We build hand-pushed trolleys for stores and workshops; each runs on four unbraked swivel casters.
We need a caster with an M10 threaded stem for the whole range, to be made in quantity.

1. Load: a full trolley weighs 210 kg, and on uneven floors it stands on three casters. It moves at walking pace, up to 4 km/h. EN 12532 applies.
2. Knocks: it crosses door sills up to 5 mm high. People also shove it sideways, with up to 150 N at the floor on one caster.
3. Rolling: wheels of the standard 125 mm diameter, quiet on concrete. One person must be able to start a full trolley.
4. Room: at most 170 mm from the floor to the trolley's foot. The caster turns all the way round and trails by itself; nothing may swing more than 115 mm from the stem's axis.
5. Mounting: the feet are 60 mm square, tapped M10, 35 mm deep, and countersunk 90 degrees to 12 mm. Some frames have an 11 mm hole through 15 mm plate instead, with a 2 mm washer and an 8 mm nut on top. Fitters use a flat 17 mm spanner, 4 mm thick, and tighten to 50 N m.
6. Lifting: trolleys are picked up by forklift, and the casters must hang on safely.
7. Surroundings: indoors, with dust, grit up to 2 mm and now and then a wet floor, but no oil. Nobody greases casters in service.
8. Mass: at most 1.4 kg each, since fitters carry them by the box.
9. Volume: 200,000 a year. This is a plain, lower-priced product, and cost ranks right after load.
10. Maker: a press shop that also moulds rubber and plastics. It can't grind hardened races and has no welding line. Assembly is by hand, with simple presses and jigs.

**Design reasoning**

**What the trolley does to one caster**

1. *Rating.* 210 kg on three casters is 70 kg, or 687 N, each. I size for 800 N.
2. *Sill.* EN 12532 takes a step of 5% of the wheel's diameter, here 6.25 mm, which covers the 5 mm sill. The push then slants by acos(0.9) = 25.8 degrees: 800 N up and 800 × tan 25.8° = 387 N back, through the axle.

**How far the wheel trails**

3. *Trail 38 mm.* The trail is the lever that swings the wheel behind the stem, but it also bends the mounting. With the trolley's foot 160.5 mm above the floor, the step gives 0.8 × 38 + 0.387 × 98 = 68 N m there.
4. *What the M10 joint bears.* On a bare 17 mm hexagon, 50 N m of tightening would give about 50 / (0.2 × 0.010) = 25 kN, and round an 11 mm hole the joint would open at 25 × (17² + 11²) / (8 × 17) = 75 N m. Tightening that falls a quarter short, as it can with a torque wrench, would leave 19 kN; the joint would then open at 57 N m, and a caster that works loose can tip the trolley. So the stem seats on a 30 mm flange, hollowed inside 22 mm to make its rim bear. The rim takes more of the 50 N m in friction, at 0.15 on a mean radius of 13 mm instead of 7, which leaves 50 / (0.2 × 10 + 0.15 × 6) = 17.2 kN. A quarter short of that, at 12.9 kN, the joint still stays shut up to 12.9 × (30² + 22²) / (8 × 30) = 74 N m. The room allows a trail of 52 mm, but that would give 80 N m and could work the stem loose.

**A head that is pushed off centre**

5. *Two ball rows.* The load lies 38 mm out, beyond the upper ball circle's radius of 25.5 mm, so it tips the fork's other side down, away from the cap. One row would gape there; a second row under the crown holds it up and also carries the fork when the trolley is lifted.
6. *Ready-made bearings lose.* Of the 45 mm between tyre and height limit, clearance, flange, spanner hexagon, nut and bearing width leave about 9 mm between two bearings. 68 N m over 9 mm is 7.6 kN each, above the static rating of a common 12 mm bore ball bearing (about 2.4 kN). They would also need a machined housing.
7. *One sheet, two tracks.* The fork's crown is pressed so that the upper track's inner flank runs on into the lower track. Balls of 6 mm run on circles of 51 and 40 mm, 26 above and 20 below, without a cage.
8. *Cap and cup.* Both are 16MnCr5, pressed, restruck and case hardened, so no grinding is needed. The cup's raised centre passes through the crown's 34 mm hole and is clamped solid against the cap. Pressed shapes thus set the 0.3 mm end play, and the nut's tightness doesn't.
9. *Cap 3.5 mm, cup 2.5 mm.* The cap bridges from the balls to the hexagon. I estimate 485 MPa there on the step, still to be tested; at 3 mm it would be 485 × (3.5/3)² = 660 MPa. That is too close to the 700 to 850 that I expect the hardened strip to bear in fatigue, since a cracked cap drops a corner of the trolley.
10. *Stem.* Thread, flange, hexagon and kingpin are one cold-headed piece of 23MnB4, tempered to class 8.8. The flange is 7 mm thick. Where a frame's top nut is turned instead of the stem, it bears the full 25 kN; with the step's 68 N m I estimate 430 MPa beside the hexagon, against a yield of 640, still to be tested. A tempered kingpin can't be riveted, so its M10 tail takes a lock nut. The cap's ring rises 2.35 mm beside the 7 mm hexagon, which leaves 4.65 mm below the flange for the 4 mm spanner. The thread stands 30 mm high, against 25 mm for plate, washer and nut.

**A fork from one blank**

11. *Drawn S355, 2.5 mm.* Separate legs would need welding, which the maker lacks. I estimate 280 MPa on the step, to be tested, against a yield of 355; 2 mm sheet would see about 280 × (2.5/2)² = 440 MPa.
12. *Legs 46 mm apart inside.* The tyre is 37.6 mm wide over its ribs, so 4.2 mm stays free on each side.

**A quiet wheel that starts easily**

13. *Tyre.* Solid natural rubber, 80 Shore A, is quiet, and with no oil about it will last. Bonding it would mean priming every rim and loading it into the hot mould. Instead, two like steel discs are riveted back to back and squeeze the tyre between their dishes and lips.
14. *Rollers.* A plain bush on a 15 mm sleeve, at a friction of 0.15, would add 2060 × 0.15 × 7.5 / 62.5 = 37 N to the push for the whole trolley. Eight 3 mm needle rollers avoid most of that. If one carries the whole load on the step, √(800² + 387²) = 889 N, the pressure on the sleeve is √(889 × 113,000 / (π × 29.2 × 1.25)) = 940 MPa. S355 begins to yield under a roller at about 1.7 × 355 = 600 MPa; unless cold drawing lifts that enough, the sleeve must be case hardened, and so must the hub tube, which sees about 790 MPa.
15. *Sleeve.* It is 46 mm long, and the hub is 45.4 mm over its collars. The bolt can therefore clamp the legs, which then resist side loads together, while the wheel stays free. The sleeve's end bears on only 63 mm², so the axle nut gets 25 N m: 12.5 kN, or 200 MPa.

**Keeping grit out and grease in**

16. A nitrile ring lies outside the upper balls, and its lip is bent 0.6 mm by the cap. Nylon collars close the hub with a 0.1 mm slit round the sleeve.

**Making 200,000 a year**

- Fork: blanked, drawn, tracks restruck, then trimmed and pierced, so that drawing can't shift the holes.
- Cap, cup and discs: blanked, pressed and pierced; tracks and dishes slope, so they leave the die. One disc serves both sides.
- Stem: headed in several blows, with rolled threads; each thread has a plain neck one pitch long.
- Tyre and dust ring: compression moulded.
- Collars and cage halves: injection moulded in nylon, without slides.
- Hub tube and sleeve: parted from drawn tube, with lead-ins.
- Hexagonal washer: stamped in one stroke.
- Fork, cap, cup, stem, discs, sleeve and washer are zinc plated.
- Bought: balls, rollers, rivets, axle bolt, lock nuts and round washers.

**Putting it together**

1. Stand the stem thread down. Add cap, grease, upper balls, dust ring and fork.
2. Add the lower balls, cup, washer and lock nut, and tighten to 50 N m. The wheel would be in the way later.
3. Close the two cage halves over the rollers.
4. Into one disc put a collar, the hub tube, the greased bearing, the sleeve and the second collar. Add tyre and second disc, and rivet.
5. Spring the legs over the wheel, then fit hexagonal washer, bolt, round washer and nut.

**Check against the brief**

- Load, 70 kg: sized for 80 kg; EN 12532 endurance to be tested.
- Sill: to be tested, with the scatter in tightening. By the sums the mounting joint stays shut even when tightened a quarter short, 68 N m against 74, but that thin margin rests on assumed friction, so the clamp force must be measured. Under the hexagon, a nut a quarter short keeps the cap shut only to 18.75 × (17² + 12.2²) / (8 × 17) = 60 N m, against 0.8 × 38 + 0.387 × 84 = 63; that seat must be widened.
- Side shove, 150 N: to be tested. At 200 N I estimate 170 MPa in the fork.
- Wheel diameter: met, 125 mm.
- Noise, starting push and self-trailing: to be tested.
- Height: met, 160.5 mm of 170.
- Swing: met, about 101 mm of 115 with play, through a full turn.
- Mounting: thread length (30 mm, in feet tapped 35) and spanner gap (4.65 mm for 4) met. The thin spanner's grip at 50 N m is to be tested.
- Lifting: met by form; the lower row, cup and nut hold the fork and wheel, under 1.25 × 9.81 = 12 N.
- Grit beside the tyre: met. With side float and roller play at their worst, about 3 mm stays free beside the tyre for 2 mm grit.
- Dust and grit at the bearings, wet floors and grease life: to be tested, once the lower balls have a seal.
- Mass: met, 1.25 kg of 1.4.
- Cost and volume: not costed; piece prices, tooling and hand-assembly time for 200,000 a year have to be worked out.
- Maker: met as to races and welding; cold heading, heat treatment and plating may have to go to outside shops.

**What I trade away**

- The fork's tracks, the hub tube and the sleeve aren't hardened. The fork's tracks will bed in by some hundredths of a millimetre, and the life of all three is unproven; it has to be worked out before release.
- The lower balls are only sheltered by the skirt, not sealed. They need a seal against grit, which isn't in the model yet.
- The end play needs cap, crown and cup each restruck to about 0.1 mm, with dies set for each coil.
- An ordinary 6.5 mm spanner doesn't fit under the stem's flange.
- A hard sideways blow against a kerb will bend rim and fork; the buyer has yet to say whether kerbs occur.

design.py (build123d, millimetres) builds the pieces and their assembly, and ends with product, the parts list, where each made piece names the folder of its shop programs. Its other words: bodies: what moves as one, the first standing still; joins: how the copies of a body hold; joints: a tree, each at 0 in the pose drawn; rolls: how it runs on the floor; order: each copy with the way it comes from, and how far; show: about six seconds of the product at work; stands: false if it is held, hung or bolted down; mounted: what a wall, door or bench holds; along: threaded on before the wire is fixed; part_of: the larger machine; carries: the load of its use; yearly: how many are made in a year; spec: the ratings, loads, sizes and flows of such a product.

FILE: design.py
"""Swivel caster: M10 stem, pressed fork on two ball rows, rubber tyre on a riveted steel rim with a roller bearing."""
from math import acos, cos, radians, sin, tan

from build123d import *


WHEEL_R = 62.5
OFFSET = 38  # the axle trails the stem by this
MOUNT_H = 160.5  # floor to the top of the stem's flange
RATED_N = 800
OBSTACLE = acos(1 - 2 * 0.05)  # the load's slant on a step of 5% of the wheel's diameter, EN 12532
BEYOND = 140  # reaches past any piece
STANDING = (Align.CENTER, Align.CENTER, Align.MIN)

# Stem, class 8.8, tightened to 50 N m; a tapped hole in the trolley is countersunk to 12 for the neck
STEM_D, STEM_L, STEM_CHAMFER = 10, 30, 1  # ISO 261 M10
NECK_D, NECK_L, NECK_FILLET = 9, 1.5, 0.6  # the thread's blank, left plain for one pitch at its foot
SEAT_D, SEAT_INNER_D, SEAT_H = 30, 22, 7  # the flange under the trolley bears on its rim only
SEAT_HOLLOW, SEAT_EDGE = 0.5, 1
HEX_AF, HEX_H = 17, 7  # ISO 691; a flat 17 mm spanner, 4 thick, passes between the cap's ring and the flange
HEX_CHAMFER, HEX_TURN = 30, 30
PIN_D, PIN_HOLE, PIN_FILLET = 12, 12.2, 0.2  # the kingpin centres cap and cup
PIN_L, TAIL_L = 5.5, 17  # its M10 tail takes a lock nut, since a tempered stem can't be riveted

# Swivel head; heights count from the top of the fork's crown. All tracks are restruck; cap and cup are
# case hardened, and the balls bed into the crown's cold-worked tracks
FORK_T = CUP_T = 2.5
CAP_T = 3.5  # it bridges from the ball track to the hexagon
BALL_D, UPPER_BALLS, LOWER_BALLS = 6, 26, 20
HEAD_PLAY, TRACK_PLAY = 0.3, 0.15  # end play over both rows, and the part of it that the tracks' width gives
TRACK_R = BALL_D / 2 + TRACK_PLAY / 4
TRACK_WRAP, TRACK_EDGE = 40, 4  # flank angle and edge radius of the crown's tracks
UPPER_R = 25.5
UPPER_Z = (TRACK_R + TRACK_EDGE) * cos(radians(TRACK_WRAP)) - TRACK_EDGE
LOWER_R = UPPER_R - (2 * TRACK_R + FORK_T) * sin(radians(TRACK_WRAP))
LOWER_Z = UPPER_Z - (2 * TRACK_R + FORK_T) * cos(radians(TRACK_WRAP))
CAP_R, CAP_WRAP, CAP_BEND, BRIM_BEND, BRIM_EDGE = 37, 40, 7, 30, 0.8
CAP_Z = UPPER_Z + (TRACK_R + CAP_BEND) * cos(radians(CAP_WRAP)) - CAP_BEND
CUP_R, CUP_SLOPE, CUP_BEND = 24, 65, 5
CUP_Z = LOWER_Z + TRACK_PLAY - HEAD_PLAY  # the centre of the cup's track
SEAL_R = 35
SEAL_BORE_R, SEAL_H = 29, 0.9  # its foot lies close round the balls
SEAL_LIP_T, SEAL_LEAN, SEAL_SQUEEZE = 1, 35, 0.6  # the cap bends the lip down by this
CROWN_H = MOUNT_H - SEAT_H - HEX_H - CAP_T - CAP_Z
GRIP_Z = -SEAT_H - HEX_H - CAP_T - CUP_T  # the cup's underside, from the mounting face

# Fork
SKIRT_R, SKIRT_H, SKIRT_SWEEP = 37, 8.5, 25
SKIRT_LEAN = 16  # the bulge runs out forward along the die's pull instead of closing in
LAND_R, SHOULDER_R, SHELF_BLEND, SHELF_SLOPE = 31.5, 8.5, 2.5, 45
FORK_W, WAIST_R, FORK_BEND = 51, 38, 4
SHELF_BOW, SHELF_Y = 2.5, FORK_W / 2 - FORK_BEND
CROWN_HOLE = 34
AXLE_Z = WHEEL_R - CROWN_H
TIP_R, TIP_AT = 19, (OFFSET - 3.5, AXLE_Z + 5.5)
FRONT_RAKE, TOE_RAKE, REAR_RAKE = 22.5, 34, 10
TOE_L, KNEE_R = 16, 80
FRONT_FOOT = Vector(TIP_AT) + Vector(-TIP_R, 0).rotate(Axis.Z, TOE_RAKE)  # where the edges leave the tip
REAR_FOOT = Vector(TIP_AT) + Vector(TIP_R, 0).rotate(Axis.Z, REAR_RAKE)
KNEE = FRONT_FOOT + Vector(0, TOE_L).rotate(Axis.Z, TOE_RAKE)
SHELF_Z = -FORK_T - (SHOULDER_R + SHELF_BLEND) * (1 - cos(radians(SHELF_SLOPE)))  # its underside
SHELF_X = REAR_FOOT.X + (REAR_FOOT.Y - SHELF_Z) * tan(radians(REAR_RAKE))

# Axle
AXLE_D, AXLE_L, AXLE_HOLE = 10, 70, 10.5  # ISO 4014 M10
AXLE_PITCH, AXLE_THREAD_L = 1.5, 26
BOLT_AF, BOLT_HEAD_H, BOLT_FACE_D, BOLT_TURN = 16, 6.4, 14.5, 15
NUT_H, NUT_COLLAR = 8.4, (7.5, 6.4, 3)  # ISO 7040 M10, outside the far leg and under the cup
WASHER_AF, WASHER_T = 17.5, 2
NUT_WASHER_D = 20  # ISO 7089 M10

# Wheel; widths count from its middle plane
DISC_T, RIM_R, RIM_Y = 1.5, 38, 18
WEB_R, DISH_R, DISH_Y, DISH_BEND = 28, 30.5, 16.5, 3
TUBE_D, TUBE_GRIP = 24, 0.1  # the hub tube, and its press fit in the bosses
BOSS_R = (TUBE_D - TUBE_GRIP) / 2 + DISC_T
BOSS_BEND, BOSS_HOLE = 3, 19  # its turned-in end holds a hub collar
STEP_R, STEP_H, STEP_BEND = 15.5, 1.2, 0.8
SLEEVE_L = FORK_W - 2 * FORK_T  # the legs spring open a little, and the axle bolt draws them onto the sleeve
HUB_FLOAT, COLLAR_PROUD = 0.6, 1  # the hub's end play, and how far each collar stands out of its boss
HUB_Y = (SLEEVE_L - HUB_FLOAT) / 2 - COLLAR_PROUD
RIVETS, RIVET_CIRCLE_R, RIVET_D, RIVET_HOLE = 4, 21, 4, 4.2
RIVET_HEAD_R, RIVET_HEAD_H = 3.5, 2.4
JIG_HOLE, JIG_ANGLE = 5.5, -45
TYRE_Y, BELT_R = 18.5, 43
TYRE_SQUEEZE, LIP_SQUEEZE = 0.8, 0.3  # the dishes and the lips press this far into the rubber
TREAD_Y, TREAD_DROP, WALL_ARC = 11.5, 1, 30
GROOVES, GROOVE_PITCH, GROOVE_W, GROOVE_DEPTH, GROOVE_R = 3, 5, 2, 1.4, 0.6
RIB_RADII, RIB_R = (39, 46.5, 51, 55, 58.5), 0.6

# Roller bearing between two drawn tubes, packed with grease
SLEEVE_D, SLEEVE_BORE, SLEEVE_LEAD = 15, 10.4, (0.6, 1)  # a lead-in's depth and length
TUBE_BORE, TUBE_LEAD = 21.4, (0.4, 1.5)
COLLAR_T, COLLAR_SLIT, COLLAR_FLOAT = 2, 0.1, 0.25  # a side: it rides on the sleeve and floats in the boss
COLLAR_Y = HUB_Y - DISC_T - COLLAR_T
TUBE_L = 2 * COLLAR_Y - 0.4  # stops both collars, and lets the webs close
ROLLERS, ROLLER_D, ROLLER_L = 8, 3, 29.8  # DIN 5402 needle rollers
ROLLER_CIRCLE_R = (SLEEVE_D + TUBE_BORE) / 4
ROLLER_PLACES = PolarLocations(ROLLER_CIRCLE_R, ROLLERS, 180 / ROLLERS).locations
CAGE_WALL, CAGE_L, DRAFT = 2.5, 35.4, 0.6  # two like halves close over the rollers
POCKET_D, POCKET_L, POCKET_MOUTH = ROLLER_D + 0.15, ROLLER_L + 0.4, 2.2  # at the floor; the mouths hold the roller in
POCKET_FILLET = 0.6
PEG_D, PEG_L, PEG_GRIP = 1.2, 2.5, 0.05


def outline(*corners):
    """A face through corners (x, y), rounded where a radius follows."""
    with BuildSketch() as face:
        Polygon(*[c[:2] for c in corners], align=None)
        for x, y, radius in (c for c in corners if len(c) == 3):
            fillet(face.vertices().sort_by_distance((x, y, 0))[0], radius)
    return face.sketch


def hexagon(flats, height, face=None):
    """A hexagon standing on z = 0, chamfered at both ends; at the top down to a round face of that diameter."""
    r, top, slope = flats / 2, (face or flats) / 2, tan(radians(HEX_CHAMFER))
    with BuildPart() as part:
        with BuildSketch():
            RegularPolygon(r, 6, major_radius=False)
        extrude(amount=height)
        with BuildSketch(Plane.XZ):
            add(outline((0, 0), (r, 0), (r + 2, 2 * slope), (r + 2, height - (r + 2 - top) * slope), (top, height), (0, height)))
        revolve(mode=Mode.INTERSECT)
    return part.part


def stud(length):
    """An M10 end standing on z = 0: fillet, neck, thread and chamfer."""
    with BuildPart() as part:
        with BuildSketch(Plane.XZ):
            add(outline((0, -1), (PIN_D / 2, -1), (PIN_D / 2, 0), (NECK_D / 2, 0, NECK_FILLET), (NECK_D / 2, NECK_L),
                        (STEM_D / 2, NECK_L + 0.3), (STEM_D / 2, length - STEM_CHAMFER), (STEM_D / 2 - STEM_CHAMFER, length),
                        (0, length)))
        revolve()
    return part.part


def make_stem():
    """Thread, flange, hexagon and kingpin in one; the origin lies on the mounting face."""
    with BuildPart() as stem:
        with BuildSketch(Plane.XZ):
            add(outline((0, -SEAT_H), (SEAT_D / 2, -SEAT_H, SEAT_EDGE), (SEAT_D / 2, 0), (SEAT_INNER_D / 2, 0),
                        (SEAT_INNER_D / 2 - SEAT_HOLLOW, -SEAT_HOLLOW), (0, -SEAT_HOLLOW)))
        revolve()
        with Locations((0, 0, -SEAT_HOLLOW)):
            add(stud(STEM_L + SEAT_HOLLOW))
        with Locations((0, 0, -SEAT_H - HEX_H)):
            add(hexagon(HEX_AF, HEX_H + 1))  # its upper chamfer is lost in the flange
            Cylinder(PIN_D / 2, PIN_L, align=(Align.CENTER, Align.CENTER, Align.MAX))
        fillet(stem.edges().filter_by(GeomType.CIRCLE).sort_by_distance((0, 0, -SEAT_H - HEX_H))[0], PIN_FILLET)
        with Locations(Location((0, 0, -SEAT_H - HEX_H - PIN_L), (180, 0, 0))):
            add(stud(TAIL_L))
    return stem.part


def cap_form(lift):
    """All that lies under the cap's lower face, grown by lift: sunken centre, ball track, turned-down brim."""
    with BuildPart() as form:
        with BuildSketch(Plane.XZ):
            with BuildLine():
                track = CenterArc((UPPER_R, UPPER_Z), TRACK_R + lift, 90 + CAP_WRAP, -2 * CAP_WRAP)
                inner = JernArc(track @ 0, -(track % 0), CAP_BEND - lift, -CAP_WRAP)
                outer = JernArc(track @ 1, track % 1, CAP_BEND - lift, CAP_WRAP)
                brim = JernArc(outer @ 1, outer % 1, BRIM_BEND + lift, -90)
                Polyline(brim @ 1, (0, (brim @ 1).Y), (0, CAP_Z + lift), inner @ 1)
            make_face()
        revolve()
    return form.part


def make_race_cap():
    with BuildPart() as cap:
        add(cap_form(CAP_T))
        add(cap_form(0), mode=Mode.SUBTRACT)
        Cylinder(CAP_R, BEYOND, mode=Mode.INTERSECT)
        fillet(cap.faces().filter_by(GeomType.CYLINDER).edges().sort_by(Axis.Z)[-1], BRIM_EDGE)
        Hole(PIN_HOLE / 2)
    return cap.part


def cup_form(inset):
    """All that lies under the cup's upper face, shrunk by inset: raised centre, ball track, brim."""
    with BuildPart() as form:
        with BuildSketch(Plane.XZ) as section:
            with BuildLine():
                track = CenterArc((LOWER_R, CUP_Z), TRACK_R + inset, 270 - CUP_SLOPE, CUP_SLOPE + TRACK_WRAP)
                brim = JernArc(track @ 1, track % 1, TRACK_EDGE - inset, -TRACK_WRAP)
                wall = PolarLine(track @ 0, CAP_Z - inset - (track @ 0).Y, 180 - CUP_SLOPE, length_mode=LengthMode.VERTICAL)
                Polyline(brim @ 1, (BEYOND, (brim @ 1).Y), (BEYOND, -BEYOND), (0, -BEYOND), (0, CAP_Z - inset), wall @ 1)
            make_face()
            fillet(section.vertices().sort_by_distance(wall @ 1)[0], CUP_BEND - inset)
        revolve()
    return form.part


def make_race_cup():
    # Its raised centre is clamped solid against the cap, and so sets the play of both ball rows
    with BuildPart() as cup:
        add(cup_form(0))
        add(cup_form(CUP_T), mode=Mode.SUBTRACT)
        Cylinder(CUP_R, BEYOND, mode=Mode.INTERSECT)
        Hole(PIN_HOLE / 2)
    return cup.part


def crown_form(inset):
    """All that lies under the crown's upper face, shrunk by inset: both tracks, the seal's land, the shelf."""
    with BuildPart() as form:
        with BuildSketch(Plane.XZ):
            with BuildLine():
                lower = CenterArc((LOWER_R, LOWER_Z), TRACK_R + FORK_T - inset, 90, -TRACK_WRAP)
                upper = JernArc(lower @ 1, lower % 1, TRACK_R + inset, 2 * TRACK_WRAP)
                edge = JernArc(upper @ 1, upper % 1, TRACK_EDGE - inset, -TRACK_WRAP)
                land = Line(edge @ 1, (LAND_R, -inset))
                shoulder = JernArc(land @ 1, land % 1, SHOULDER_R - inset, -SHELF_SLOPE)
                shelf = JernArc(shoulder @ 1, shoulder % 1, SHELF_BLEND + inset, SHELF_SLOPE)
                Polyline(shelf @ 1, (BEYOND, (shelf @ 1).Y), (BEYOND, -BEYOND), (0, -BEYOND), (0, (lower @ 0).Y), lower @ 0)
            make_face()
        revolve()
    return form.part


def fork_form(inset):
    """All that lies inside the untrimmed fork's outer face, shrunk by inset."""
    lean = Vector(0, 0, 1).rotate(Axis.Y, SKIRT_LEAN)
    with BuildPart() as form:
        with BuildSketch(Plane.XY.offset(-FORK_T)) as plan:
            Circle(SKIRT_R - inset)
            Rectangle(BEYOND - SKIRT_R, FORK_W - 2 * inset, align=(Align.MIN, Align.CENTER))
            fillet(plan.vertices().filter_by_position(Axis.X, 0, SKIRT_R), WAIST_R + inset)
        extrude(amount=BEYOND, dir=lean, both=True)
        add(crown_form(inset), mode=Mode.INTERSECT)
        walls = form.faces().filter_by(lambda f: f.bounding_box().size.Z > SKIRT_R).sort_by(Axis.X)[:-1]  # the rear is open
        fillet([e for f in walls for e in f.edges() if e.bounding_box().min.Z > -SKIRT_H], FORK_BEND - inset)
    return form.part


def fork_trim():
    """What trimming leaves of the drawn fork."""
    throat_x = KNEE.X + (KNEE.Y + SKIRT_H) * tan(radians(FRONT_RAKE))
    with BuildPart() as trim:
        with BuildSketch(Plane.XZ):  # skirt and legs, from the side
            add(outline((-BEYOND, SKIRT_H), (-BEYOND, -SKIRT_H), (throat_x, -SKIRT_H, SKIRT_SWEEP),
                        (KNEE.X, KNEE.Y, KNEE_R), (FRONT_FOOT.X, FRONT_FOOT.Y), (REAR_FOOT.X, REAR_FOOT.Y),
                        (SHELF_X, SHELF_Z), (SHELF_X + (SKIRT_H - SHELF_Z) * tan(radians(SKIRT_LEAN)), SKIRT_H)))
            with Locations(TIP_AT):
                Circle(TIP_R)
        extrude(amount=BEYOND, both=True)
        with BuildSketch(Plane((SHELF_X, 0, SHELF_Z)).rotated((0, SKIRT_LEAN, 0))):  # the shelf's bowed edge
            with BuildLine():
                bow = ThreePointArc((0, -SHELF_Y), (SHELF_BOW, 0), (0, SHELF_Y))
                Polyline(bow @ 1, (-SHELF_BOW, SHELF_Y), (-SHELF_BOW, -SHELF_Y), bow @ 0)
            make_face()
        extrude(amount=2 * FORK_T, both=True)
    return trim.part


def make_fork():
    with BuildPart() as fork:
        add(fork_form(0))
        add(fork_form(FORK_T), mode=Mode.SUBTRACT)
        add(fork_trim(), mode=Mode.INTERSECT)
        Hole(CROWN_HOLE / 2, depth=SKIRT_H)
        with Locations(Location((OFFSET, 0, AXLE_Z), (90, 0, 0))):
            Hole(AXLE_HOLE / 2)
    return fork.part


def make_dust_ring():
    """A lip seal: its foot is pressed on the crown's shoulder, which centres it, and its lip wipes the cap."""
    tip_r, tip_z = SEAL_R + CAP_Z * tan(radians(SEAL_LEAN)), SEAL_H + CAP_Z
    with BuildPart() as seal:
        with BuildSketch(Plane.XZ):
            add(outline((SEAL_BORE_R, -FORK_T), (SEAL_R, -FORK_T), (SEAL_R, SEAL_H), (tip_r, tip_z),
                        (tip_r - SEAL_LIP_T, tip_z), (SEAL_R - SEAL_LIP_T, SEAL_H, 0.5), (SEAL_BORE_R, SEAL_H)))
        revolve()
        add(cap_form(SEAL_SQUEEZE), mode=Mode.INTERSECT)
        add(crown_form(0), mode=Mode.SUBTRACT)
    return seal.part


def disc_form(inset, reach=RIM_R):
    """All that lies behind a rim disc's outer face, shrunk by inset: boss, step, web, dish, lip."""
    lip_y = DISH_Y + (RIM_Y - DISH_Y) * (WHEEL_R - DISH_R) / (RIM_R - DISH_R)
    with BuildPart() as form:
        with BuildSketch(Plane.XZ):
            add(outline((-5, -BEYOND), (WHEEL_R, -BEYOND), (WHEEL_R, lip_y), (DISH_R, DISH_Y, DISH_BEND),
                        (WEB_R, DISC_T, DISH_BEND), (STEP_R + STEP_H, DISC_T, STEP_BEND),
                        (STEP_R, DISC_T + STEP_H, STEP_BEND + DISC_T), (BOSS_R, DISC_T + STEP_H, STEP_BEND),
                        (BOSS_R, HUB_Y, BOSS_BEND), (-5, HUB_Y)))
            if inset:
                offset(amount=-inset)
            Rectangle(reach, BEYOND, align=(Align.MIN, Align.CENTER), mode=Mode.INTERSECT)
        revolve()
    return form.part


def make_rim_disc():
    with BuildPart() as disc:
        add(disc_form(0))
        add(disc_form(DISC_T), mode=Mode.SUBTRACT)
        Hole(BOSS_HOLE / 2)
        with PolarLocations(RIVET_CIRCLE_R, RIVETS):
            Hole(RIVET_HOLE / 2)
        with PolarLocations(RIVET_CIRCLE_R, 1, JIG_ANGLE):
            Hole(JIG_HOLE / 2)
    return disc.part


def make_tyre():
    with BuildPart() as tyre:
        with Locations((0, 0, LIP_SQUEEZE - TYRE_SQUEEZE)):
            add(disc_form(DISC_T - TYRE_SQUEEZE))  # the bore follows the dishes
        Hole(WEB_R + DISC_T - TYRE_SQUEEZE)
        split(bisect_by=Plane.XY)
        with BuildSketch(Plane.XZ):
            with BuildLine():
                wall = RadiusArc((BELT_R, TYRE_Y), (WHEEL_R - TREAD_DROP, TREAD_Y), WALL_ARC)
                TangentArc((WHEEL_R, 0), wall @ 1, tangent=(0, 1))
                bead = Line((RIM_R, RIM_Y - DISC_T), wall @ 0)
                Polyline((WHEEL_R, 0), (RIM_R, 0), bead @ 0)
            make_face()
            side = Wire([bead.edge(), wall.edge()])
            with Locations([side.intersect(Axis((r, 0, 0), (0, 1, 0))).vertex() for r in RIB_RADII]):
                Circle(RIB_R)
            with Locations((WHEEL_R, 0)), GridLocations(0, GROOVE_PITCH, 1, GROOVES):
                RectangleRounded(2 * GROOVE_DEPTH, GROOVE_W, GROOVE_R, mode=Mode.SUBTRACT)
        revolve()
        mirror(about=Plane.XY)
    return tyre.part


def chamfered_tube(d, bore, length, lead):
    depth, run = lead
    with BuildPart() as tube:
        with BuildSketch(Plane.XZ):
            add(outline((bore / 2, 0), (d / 2, 0), (d / 2, length / 2 - run), (d / 2 - depth, length / 2), (bore / 2, length / 2)))
        revolve()
        mirror(about=Plane.XY)
    return tube.part


def make_hub_tube():
    return chamfered_tube(TUBE_D, TUBE_BORE, TUBE_L, TUBE_LEAD)


def make_axle_sleeve():
    return chamfered_tube(SLEEVE_D, SLEEVE_BORE, SLEEVE_L, SLEEVE_LEAD)


def make_hub_collar():
    """Thrust face and labyrinth seal: its flange is shut in between tube and boss, and its nose runs on the leg."""
    bore_r, nose_r, flange_r = SLEEVE_D / 2 + COLLAR_SLIT, BOSS_HOLE / 2 - COLLAR_FLOAT, BOSS_R - DISC_T - COLLAR_FLOAT
    height = COLLAR_T + DISC_T + COLLAR_PROUD
    with BuildPart() as collar:
        with BuildSketch(Plane.XZ):
            add(outline((bore_r, 0), (flange_r, 0), (flange_r, COLLAR_T, BOSS_BEND - DISC_T), (nose_r, COLLAR_T),
                        (nose_r, height), (bore_r, height)))
        revolve()
    return collar.part


def make_roller_cage():
    """Half a cage: a ring with hollow-flanked bars, which end by turns in a peg and in a hole for the other half's."""
    inner, outer = ROLLER_CIRCLE_R - CAGE_WALL / 2, ROLLER_CIRCLE_R + CAGE_WALL / 2
    flare = POCKET_L / 2 * tan(radians(DRAFT))
    with BuildPart() as pocket:
        with BuildSketch(Plane.XY.offset(POCKET_L / 2)):
            Rectangle(2 * CAGE_WALL, POCKET_MOUTH)
        extrude(amount=-POCKET_L / 2, taper=-DRAFT)
        Cone(POCKET_D / 2 + flare, POCKET_D / 2, POCKET_L / 2, align=STANDING)
        fillet(pocket.edges().group_by(Axis.Z)[-1], POCKET_FILLET)
    with BuildPart() as cage:
        with BuildSketch(Plane.XZ):
            add(outline((inner, 0), (outer, 0), (outer + flare, POCKET_L / 2), (outer, CAGE_L / 2), (inner, CAGE_L / 2),
                        (inner - flare, POCKET_L / 2)))
        revolve()
        with Locations(ROLLER_PLACES):
            add(pocket.part, mode=Mode.SUBTRACT)
        with PolarLocations(ROLLER_CIRCLE_R, ROLLERS // 2):
            Cylinder((PEG_D + PEG_GRIP) / 2, 2 * PEG_L)
        chamfer(cage.edges().group_by(Axis.Z)[0], 0.2)
        with PolarLocations(ROLLER_CIRCLE_R, ROLLERS // 2, 360 / ROLLERS):
            Hole(PEG_D / 2, PEG_L + 0.5)
    return cage.part


def make_hex_washer():
    with BuildPart() as washer:
        with BuildSketch() as plan:
            RegularPolygon(WASHER_AF / 2, 6, major_radius=False)
            fillet(plan.vertices(), WASHER_T / 2)
        extrude(amount=WASHER_T)
        Hole(AXLE_HOLE / 2)
    return washer.part


def make_nut_washer():
    with BuildPart() as washer:
        with BuildSketch():
            Circle(NUT_WASHER_D / 2)
        extrude(amount=WASHER_T)
        Hole(AXLE_HOLE / 2)
    return washer.part


def make_ball():
    with BuildPart() as ball:
        Sphere(BALL_D / 2)
    return ball.part


def make_roller():
    with BuildPart() as roller:
        Cylinder(ROLLER_D / 2, ROLLER_L)
        chamfer(roller.edges().filter_by(GeomType.CIRCLE), 0.3)
    return roller.part

def make_rivet():
    with BuildPart() as rivet:
        with BuildSketch(Plane.XZ):
            with BuildLine():
                TangentArc((0, RIVET_HEAD_H), (RIVET_HEAD_R, 0), tangent=(1, 0))
                Polyline((RIVET_HEAD_R, 0), (RIVET_D / 2, 0), (RIVET_D / 2, -DISC_T), (0, -DISC_T), (0, RIVET_HEAD_H))
            make_face()
        revolve()
        mirror(about=Plane.XY.offset(-DISC_T))
    return rivet.part


def make_axle_bolt():
    with BuildPart() as bolt:
        with BuildSketch():
            Circle(AXLE_D / 2)
        extrude(amount=-AXLE_L)
        chamfer(bolt.edges().sort_by(Axis.Z)[0], 0.6)
        add(hexagon(BOLT_AF, BOLT_HEAD_H, BOLT_FACE_D))
    return bolt.part


def make_lock_nut():
    with BuildPart() as nut:
        add(hexagon(BOLT_AF, NUT_H))
        with Locations((0, 0, NUT_H)):
            Cone(*NUT_COLLAR, align=STANDING)
        Hole(AXLE_D / 2)
    return nut.part


def copies(name, count):
    return [f"{name}-{k + 1}" for k in range(count)]

if __name__ == "__main__":
    head = Pos(0, 0, CROWN_H)
    axle = Pos(OFFSET, 0, WHEEL_R) * Rot(90, 0, 0)  # z points to the bolt's head
    turned_over = Rot(180, 0, 0)  # each disc's web lies behind the other's jig hole
    ball, disc, rivet, roller, collar = make_ball(), make_rim_disc(), make_rivet(), make_roller(), make_hub_collar()
    cage, washer, nut = make_roller_cage(), make_nut_washer(), make_lock_nut()
    assembly = Compound(children=[
        Location((0, 0, MOUNT_H), (0, 0, HEX_TURN)) * make_stem(),  # Stem-1
        head * make_race_cap(),  # Race cap-1
        head * make_race_cup(),  # Race cup-1
        head * make_fork(),  # Fork-1
        head * make_dust_ring(),  # Dust ring-1
        *[head * Pos(0, 0, UPPER_Z) * at * ball for at in PolarLocations(UPPER_R, UPPER_BALLS)],  # Upper ball
        *[head * Pos(0, 0, LOWER_Z) * at * ball for at in PolarLocations(LOWER_R, LOWER_BALLS)],  # Lower ball
        axle * make_tyre(),  # Tyre-1
        axle * disc,  # Rim disc-1
        axle * turned_over * disc,  # Rim disc-2
        *[axle * Pos(0, 0, DISC_T) * at * rivet for at in PolarLocations(RIVET_CIRCLE_R, RIVETS)],  # Rivet
        axle * make_hub_tube(),  # Hub tube-1
        axle * cage,  # Roller cage-1
        axle * turned_over * Rot(0, 0, 360 / ROLLERS) * cage,  # Roller cage-2
        *[axle * at * roller for at in ROLLER_PLACES],  # Roller
        axle * Pos(0, 0, COLLAR_Y) * collar,  # Hub collar-1
        axle * turned_over * Pos(0, 0, COLLAR_Y) * collar,  # Hub collar-2
        axle * make_axle_sleeve(),  # Axle sleeve-1
        axle * Location((0, 0, FORK_W / 2), (0, 0, BOLT_TURN)) * make_hex_washer(),  # Hex washer-1
        axle * Location((0, 0, FORK_W / 2 + WASHER_T), (0, 0, BOLT_TURN)) * make_axle_bolt(),  # Axle bolt-1
        axle * Location((0, 0, -FORK_W / 2), (180, 0, 0)) * washer,  # Nut washer-1
        axle * Location((0, 0, -FORK_W / 2 - WASHER_T), (180, 0, 0)) * nut,  # Lock nut-1
        Location((0, 0, MOUNT_H + GRIP_Z), (180, 0, 0)) * washer,  # Nut washer-2
        Location((0, 0, MOUNT_H + GRIP_Z - WASHER_T), (180, 0, 0)) * nut,  # Lock nut-2
    ])

UP, DOWN, NEAR, FAR, FRONT = [0, 0, 1], [0, 0, -1], [0, -1, 0], [0, 1, 0], [-1, 0, 0]
product = {
    "name": "Swivel caster, 125 mm, M10 stem",
    "yearly": 200000,
    "pieces": {
        "Stem": {"folder": "stem", "material": "bolt steel 23MnB4", "finish": "zinc steel"},
        "Race cap": {"folder": "cap", "material": "case-hardening steel 16MnCr5", "finish": "zinc steel"},
        "Race cup": {"folder": "cup", "material": "case-hardening steel 16MnCr5", "finish": "zinc steel"},
        "Fork": {"folder": "fork", "material": "structural steel S355", "finish": "zinc steel"},
        "Dust ring": {"folder": "seal", "material": "rubber NBR", "finish": "black rubber"},
        "Tyre": {"folder": "tyre", "material": "rubber NR", "finish": "black rubber"},
        "Rim disc": {"folder": "rim_disc", "material": "steel DC01", "finish": "zinc steel"},
        "Hub tube": {"folder": "hub_tube", "material": "structural steel S355", "finish": "steel"},
        "Hub collar": {"folder": "collar", "material": "PA6", "finish": "black plastic"},
        "Roller cage": {"folder": "cage", "material": "PA6", "finish": "white plastic"},
        "Axle sleeve": {"folder": "sleeve", "material": "structural steel S355", "finish": "zinc steel"},
        "Hex washer": {"folder": "washer", "material": "steel DC01", "finish": "zinc steel"},
        "Upper ball": {"bought": f"BALL {BALL_D}"},
        "Lower ball": {"bought": f"BALL {BALL_D}"},
        "Roller": {"bought": f"needle roller {ROLLER_D} x {ROLLER_L}, hardened and ground",
                   "material": "bearing steel 100Cr6", "finish": "steel", "grams": 2},
        "Rivet": {"bought": f"RIVET {RIVET_D}x{2 * DISC_T:g}", "finish": "zinc steel"},
        "Axle bolt": {"bought": f"hexagon bolt ISO 4014 M{AXLE_D}x{AXLE_L}, class 8.8", "material": "bolt steel 23MnB4",
                      "finish": "zinc steel", "threads": [{"male": True, "d": AXLE_D, "pitch": AXLE_PITCH,
                                                           "from": [0, 0, AXLE_THREAD_L - AXLE_L], "to": [0, 0, -AXLE_L]}]},
        "Nut washer": {"bought": f"ISO7089 M{AXLE_D}", "finish": "zinc steel"},
        "Lock nut": {"bought": f"nylon-insert lock nut ISO 7040 M{AXLE_D}, class 8", "material": "cold-heading steel C10C",
                     "finish": "zinc steel", "threads": [{"male": False, "d": AXLE_D, "pitch": AXLE_PITCH,
                                                          "from": [0, 0, 0], "to": [0, 0, NUT_H]}]},
    },
    # Balls, rollers and cage orbit at about half speed, in grease; each is listed with one of its races
    "bodies": {
        "stem": ["Stem-1", "Race cap-1", "Race cup-1", "Nut washer-2", "Lock nut-2"],
        "fork": ["Fork-1", "Dust ring-1", "Axle sleeve-1", "Hex washer-1", "Axle bolt-1", "Nut washer-1", "Lock nut-1"],
        "wheel": ["Tyre-1", "Hub tube-1", *copies("Roller cage", 2), *copies("Rim disc", 2), *copies("Rivet", RIVETS),
                  *copies("Roller", ROLLERS), *copies("Hub collar", 2)],
    },
    "joins": [["Roller cage-1", "Roller cage-2", "press"], *(["Hub tube-1", name, "press"] for name in copies("Rim disc", 2))],
    "joints": [
        {"name": "swivel", "type": "hinge", "on": "stem", "moves": "fork", "at": [0, 0, CROWN_H], "axis": UP},
        {"name": "wheel", "type": "hinge", "on": "fork", "moves": "wheel", "at": [OFFSET, 0, WHEEL_R], "axis": FAR},
    ],
    "rolls": {"along": FRONT, "wheels": [["wheel", "Tyre-1"]]},
    # The head is built stem down; it is listed as the caster stands
    "order": [
        {"put": ["Stem-1"]},
        {"put": ["Race cap-1"], "from": DOWN, "travel": 30},
        *({"put": [name], "from": DOWN, "travel": 30} for name in copies("Upper ball", UPPER_BALLS)),
        {"put": ["Dust ring-1"], "from": DOWN, "travel": 30},
        {"put": ["Fork-1"], "from": DOWN, "travel": 30},
        *({"put": [name], "from": DOWN, "travel": 110} for name in copies("Lower ball", LOWER_BALLS)),
        *({"put": [name], "from": DOWN, "travel": 110} for name in ("Race cup-1", "Nut washer-2", "Lock nut-2")),
        {"group": "wheel", "steps": [
            {"group": "bearing", "steps": [
                {"put": ["Roller cage-2"]},
                {"put": copies("Roller", ROLLERS), "from": NEAR, "travel": 30},
                {"put": ["Roller cage-1"], "from": NEAR, "travel": 30},
            ]},
            {"put": ["Rim disc-2"]},
            {"put": ["Hub collar-2"], "from": NEAR, "travel": 50},
            {"put": ["Hub tube-1"], "from": NEAR, "travel": 50},
            {"put": ["@bearing"], "from": NEAR, "travel": 50},
            {"put": ["Axle sleeve-1"], "from": NEAR, "travel": 60},
            {"put": ["Hub collar-1"], "from": NEAR, "travel": 20},
            {"put": ["Tyre-1"], "from": NEAR, "travel": 50},
            {"put": ["Rim disc-1"], "from": NEAR, "travel": 50},
            {"put": copies("Rivet", RIVETS), "from": NEAR, "travel": 40},
        ]},
        {"put": ["@wheel"], "from": DOWN, "travel": 100},
        {"put": ["Hex washer-1"], "from": NEAR, "travel": 20},
        {"put": ["Axle bolt-1"], "from": NEAR, "travel": 90},
        {"put": ["Nut washer-1"], "from": FAR, "travel": 30},
        {"put": ["Lock nut-1"], "from": FAR, "travel": 30},
    ],
    "show": [
        {"move": {"roll": 150}, "seconds": 1.5},
        {"move": {"swivel": 360}, "seconds": 3},
        {"move": {"roll": 300}, "seconds": 1.5},
    ],
    "stands": False,
    "mounted": ["Stem-1"],
    "part_of": "trolley",
    "carries": [{"on": ["Tyre-1"], "newtons": RATED_N, "way": UP}],  # the floor's push
    "spec": {"size": [None, None, MOUNT_H + STEM_L], "grams": 1250, "mates": [["Stem-1", "M10"]],
             "loads": [{"on": "Axle sleeve-1", "newtons": round(RATED_N / cos(OBSTACLE)),
                        "way": [sin(OBSTACLE), 0, cos(OBSTACLE)], "at": [OFFSET, 0, WHEEL_R]}]},
}
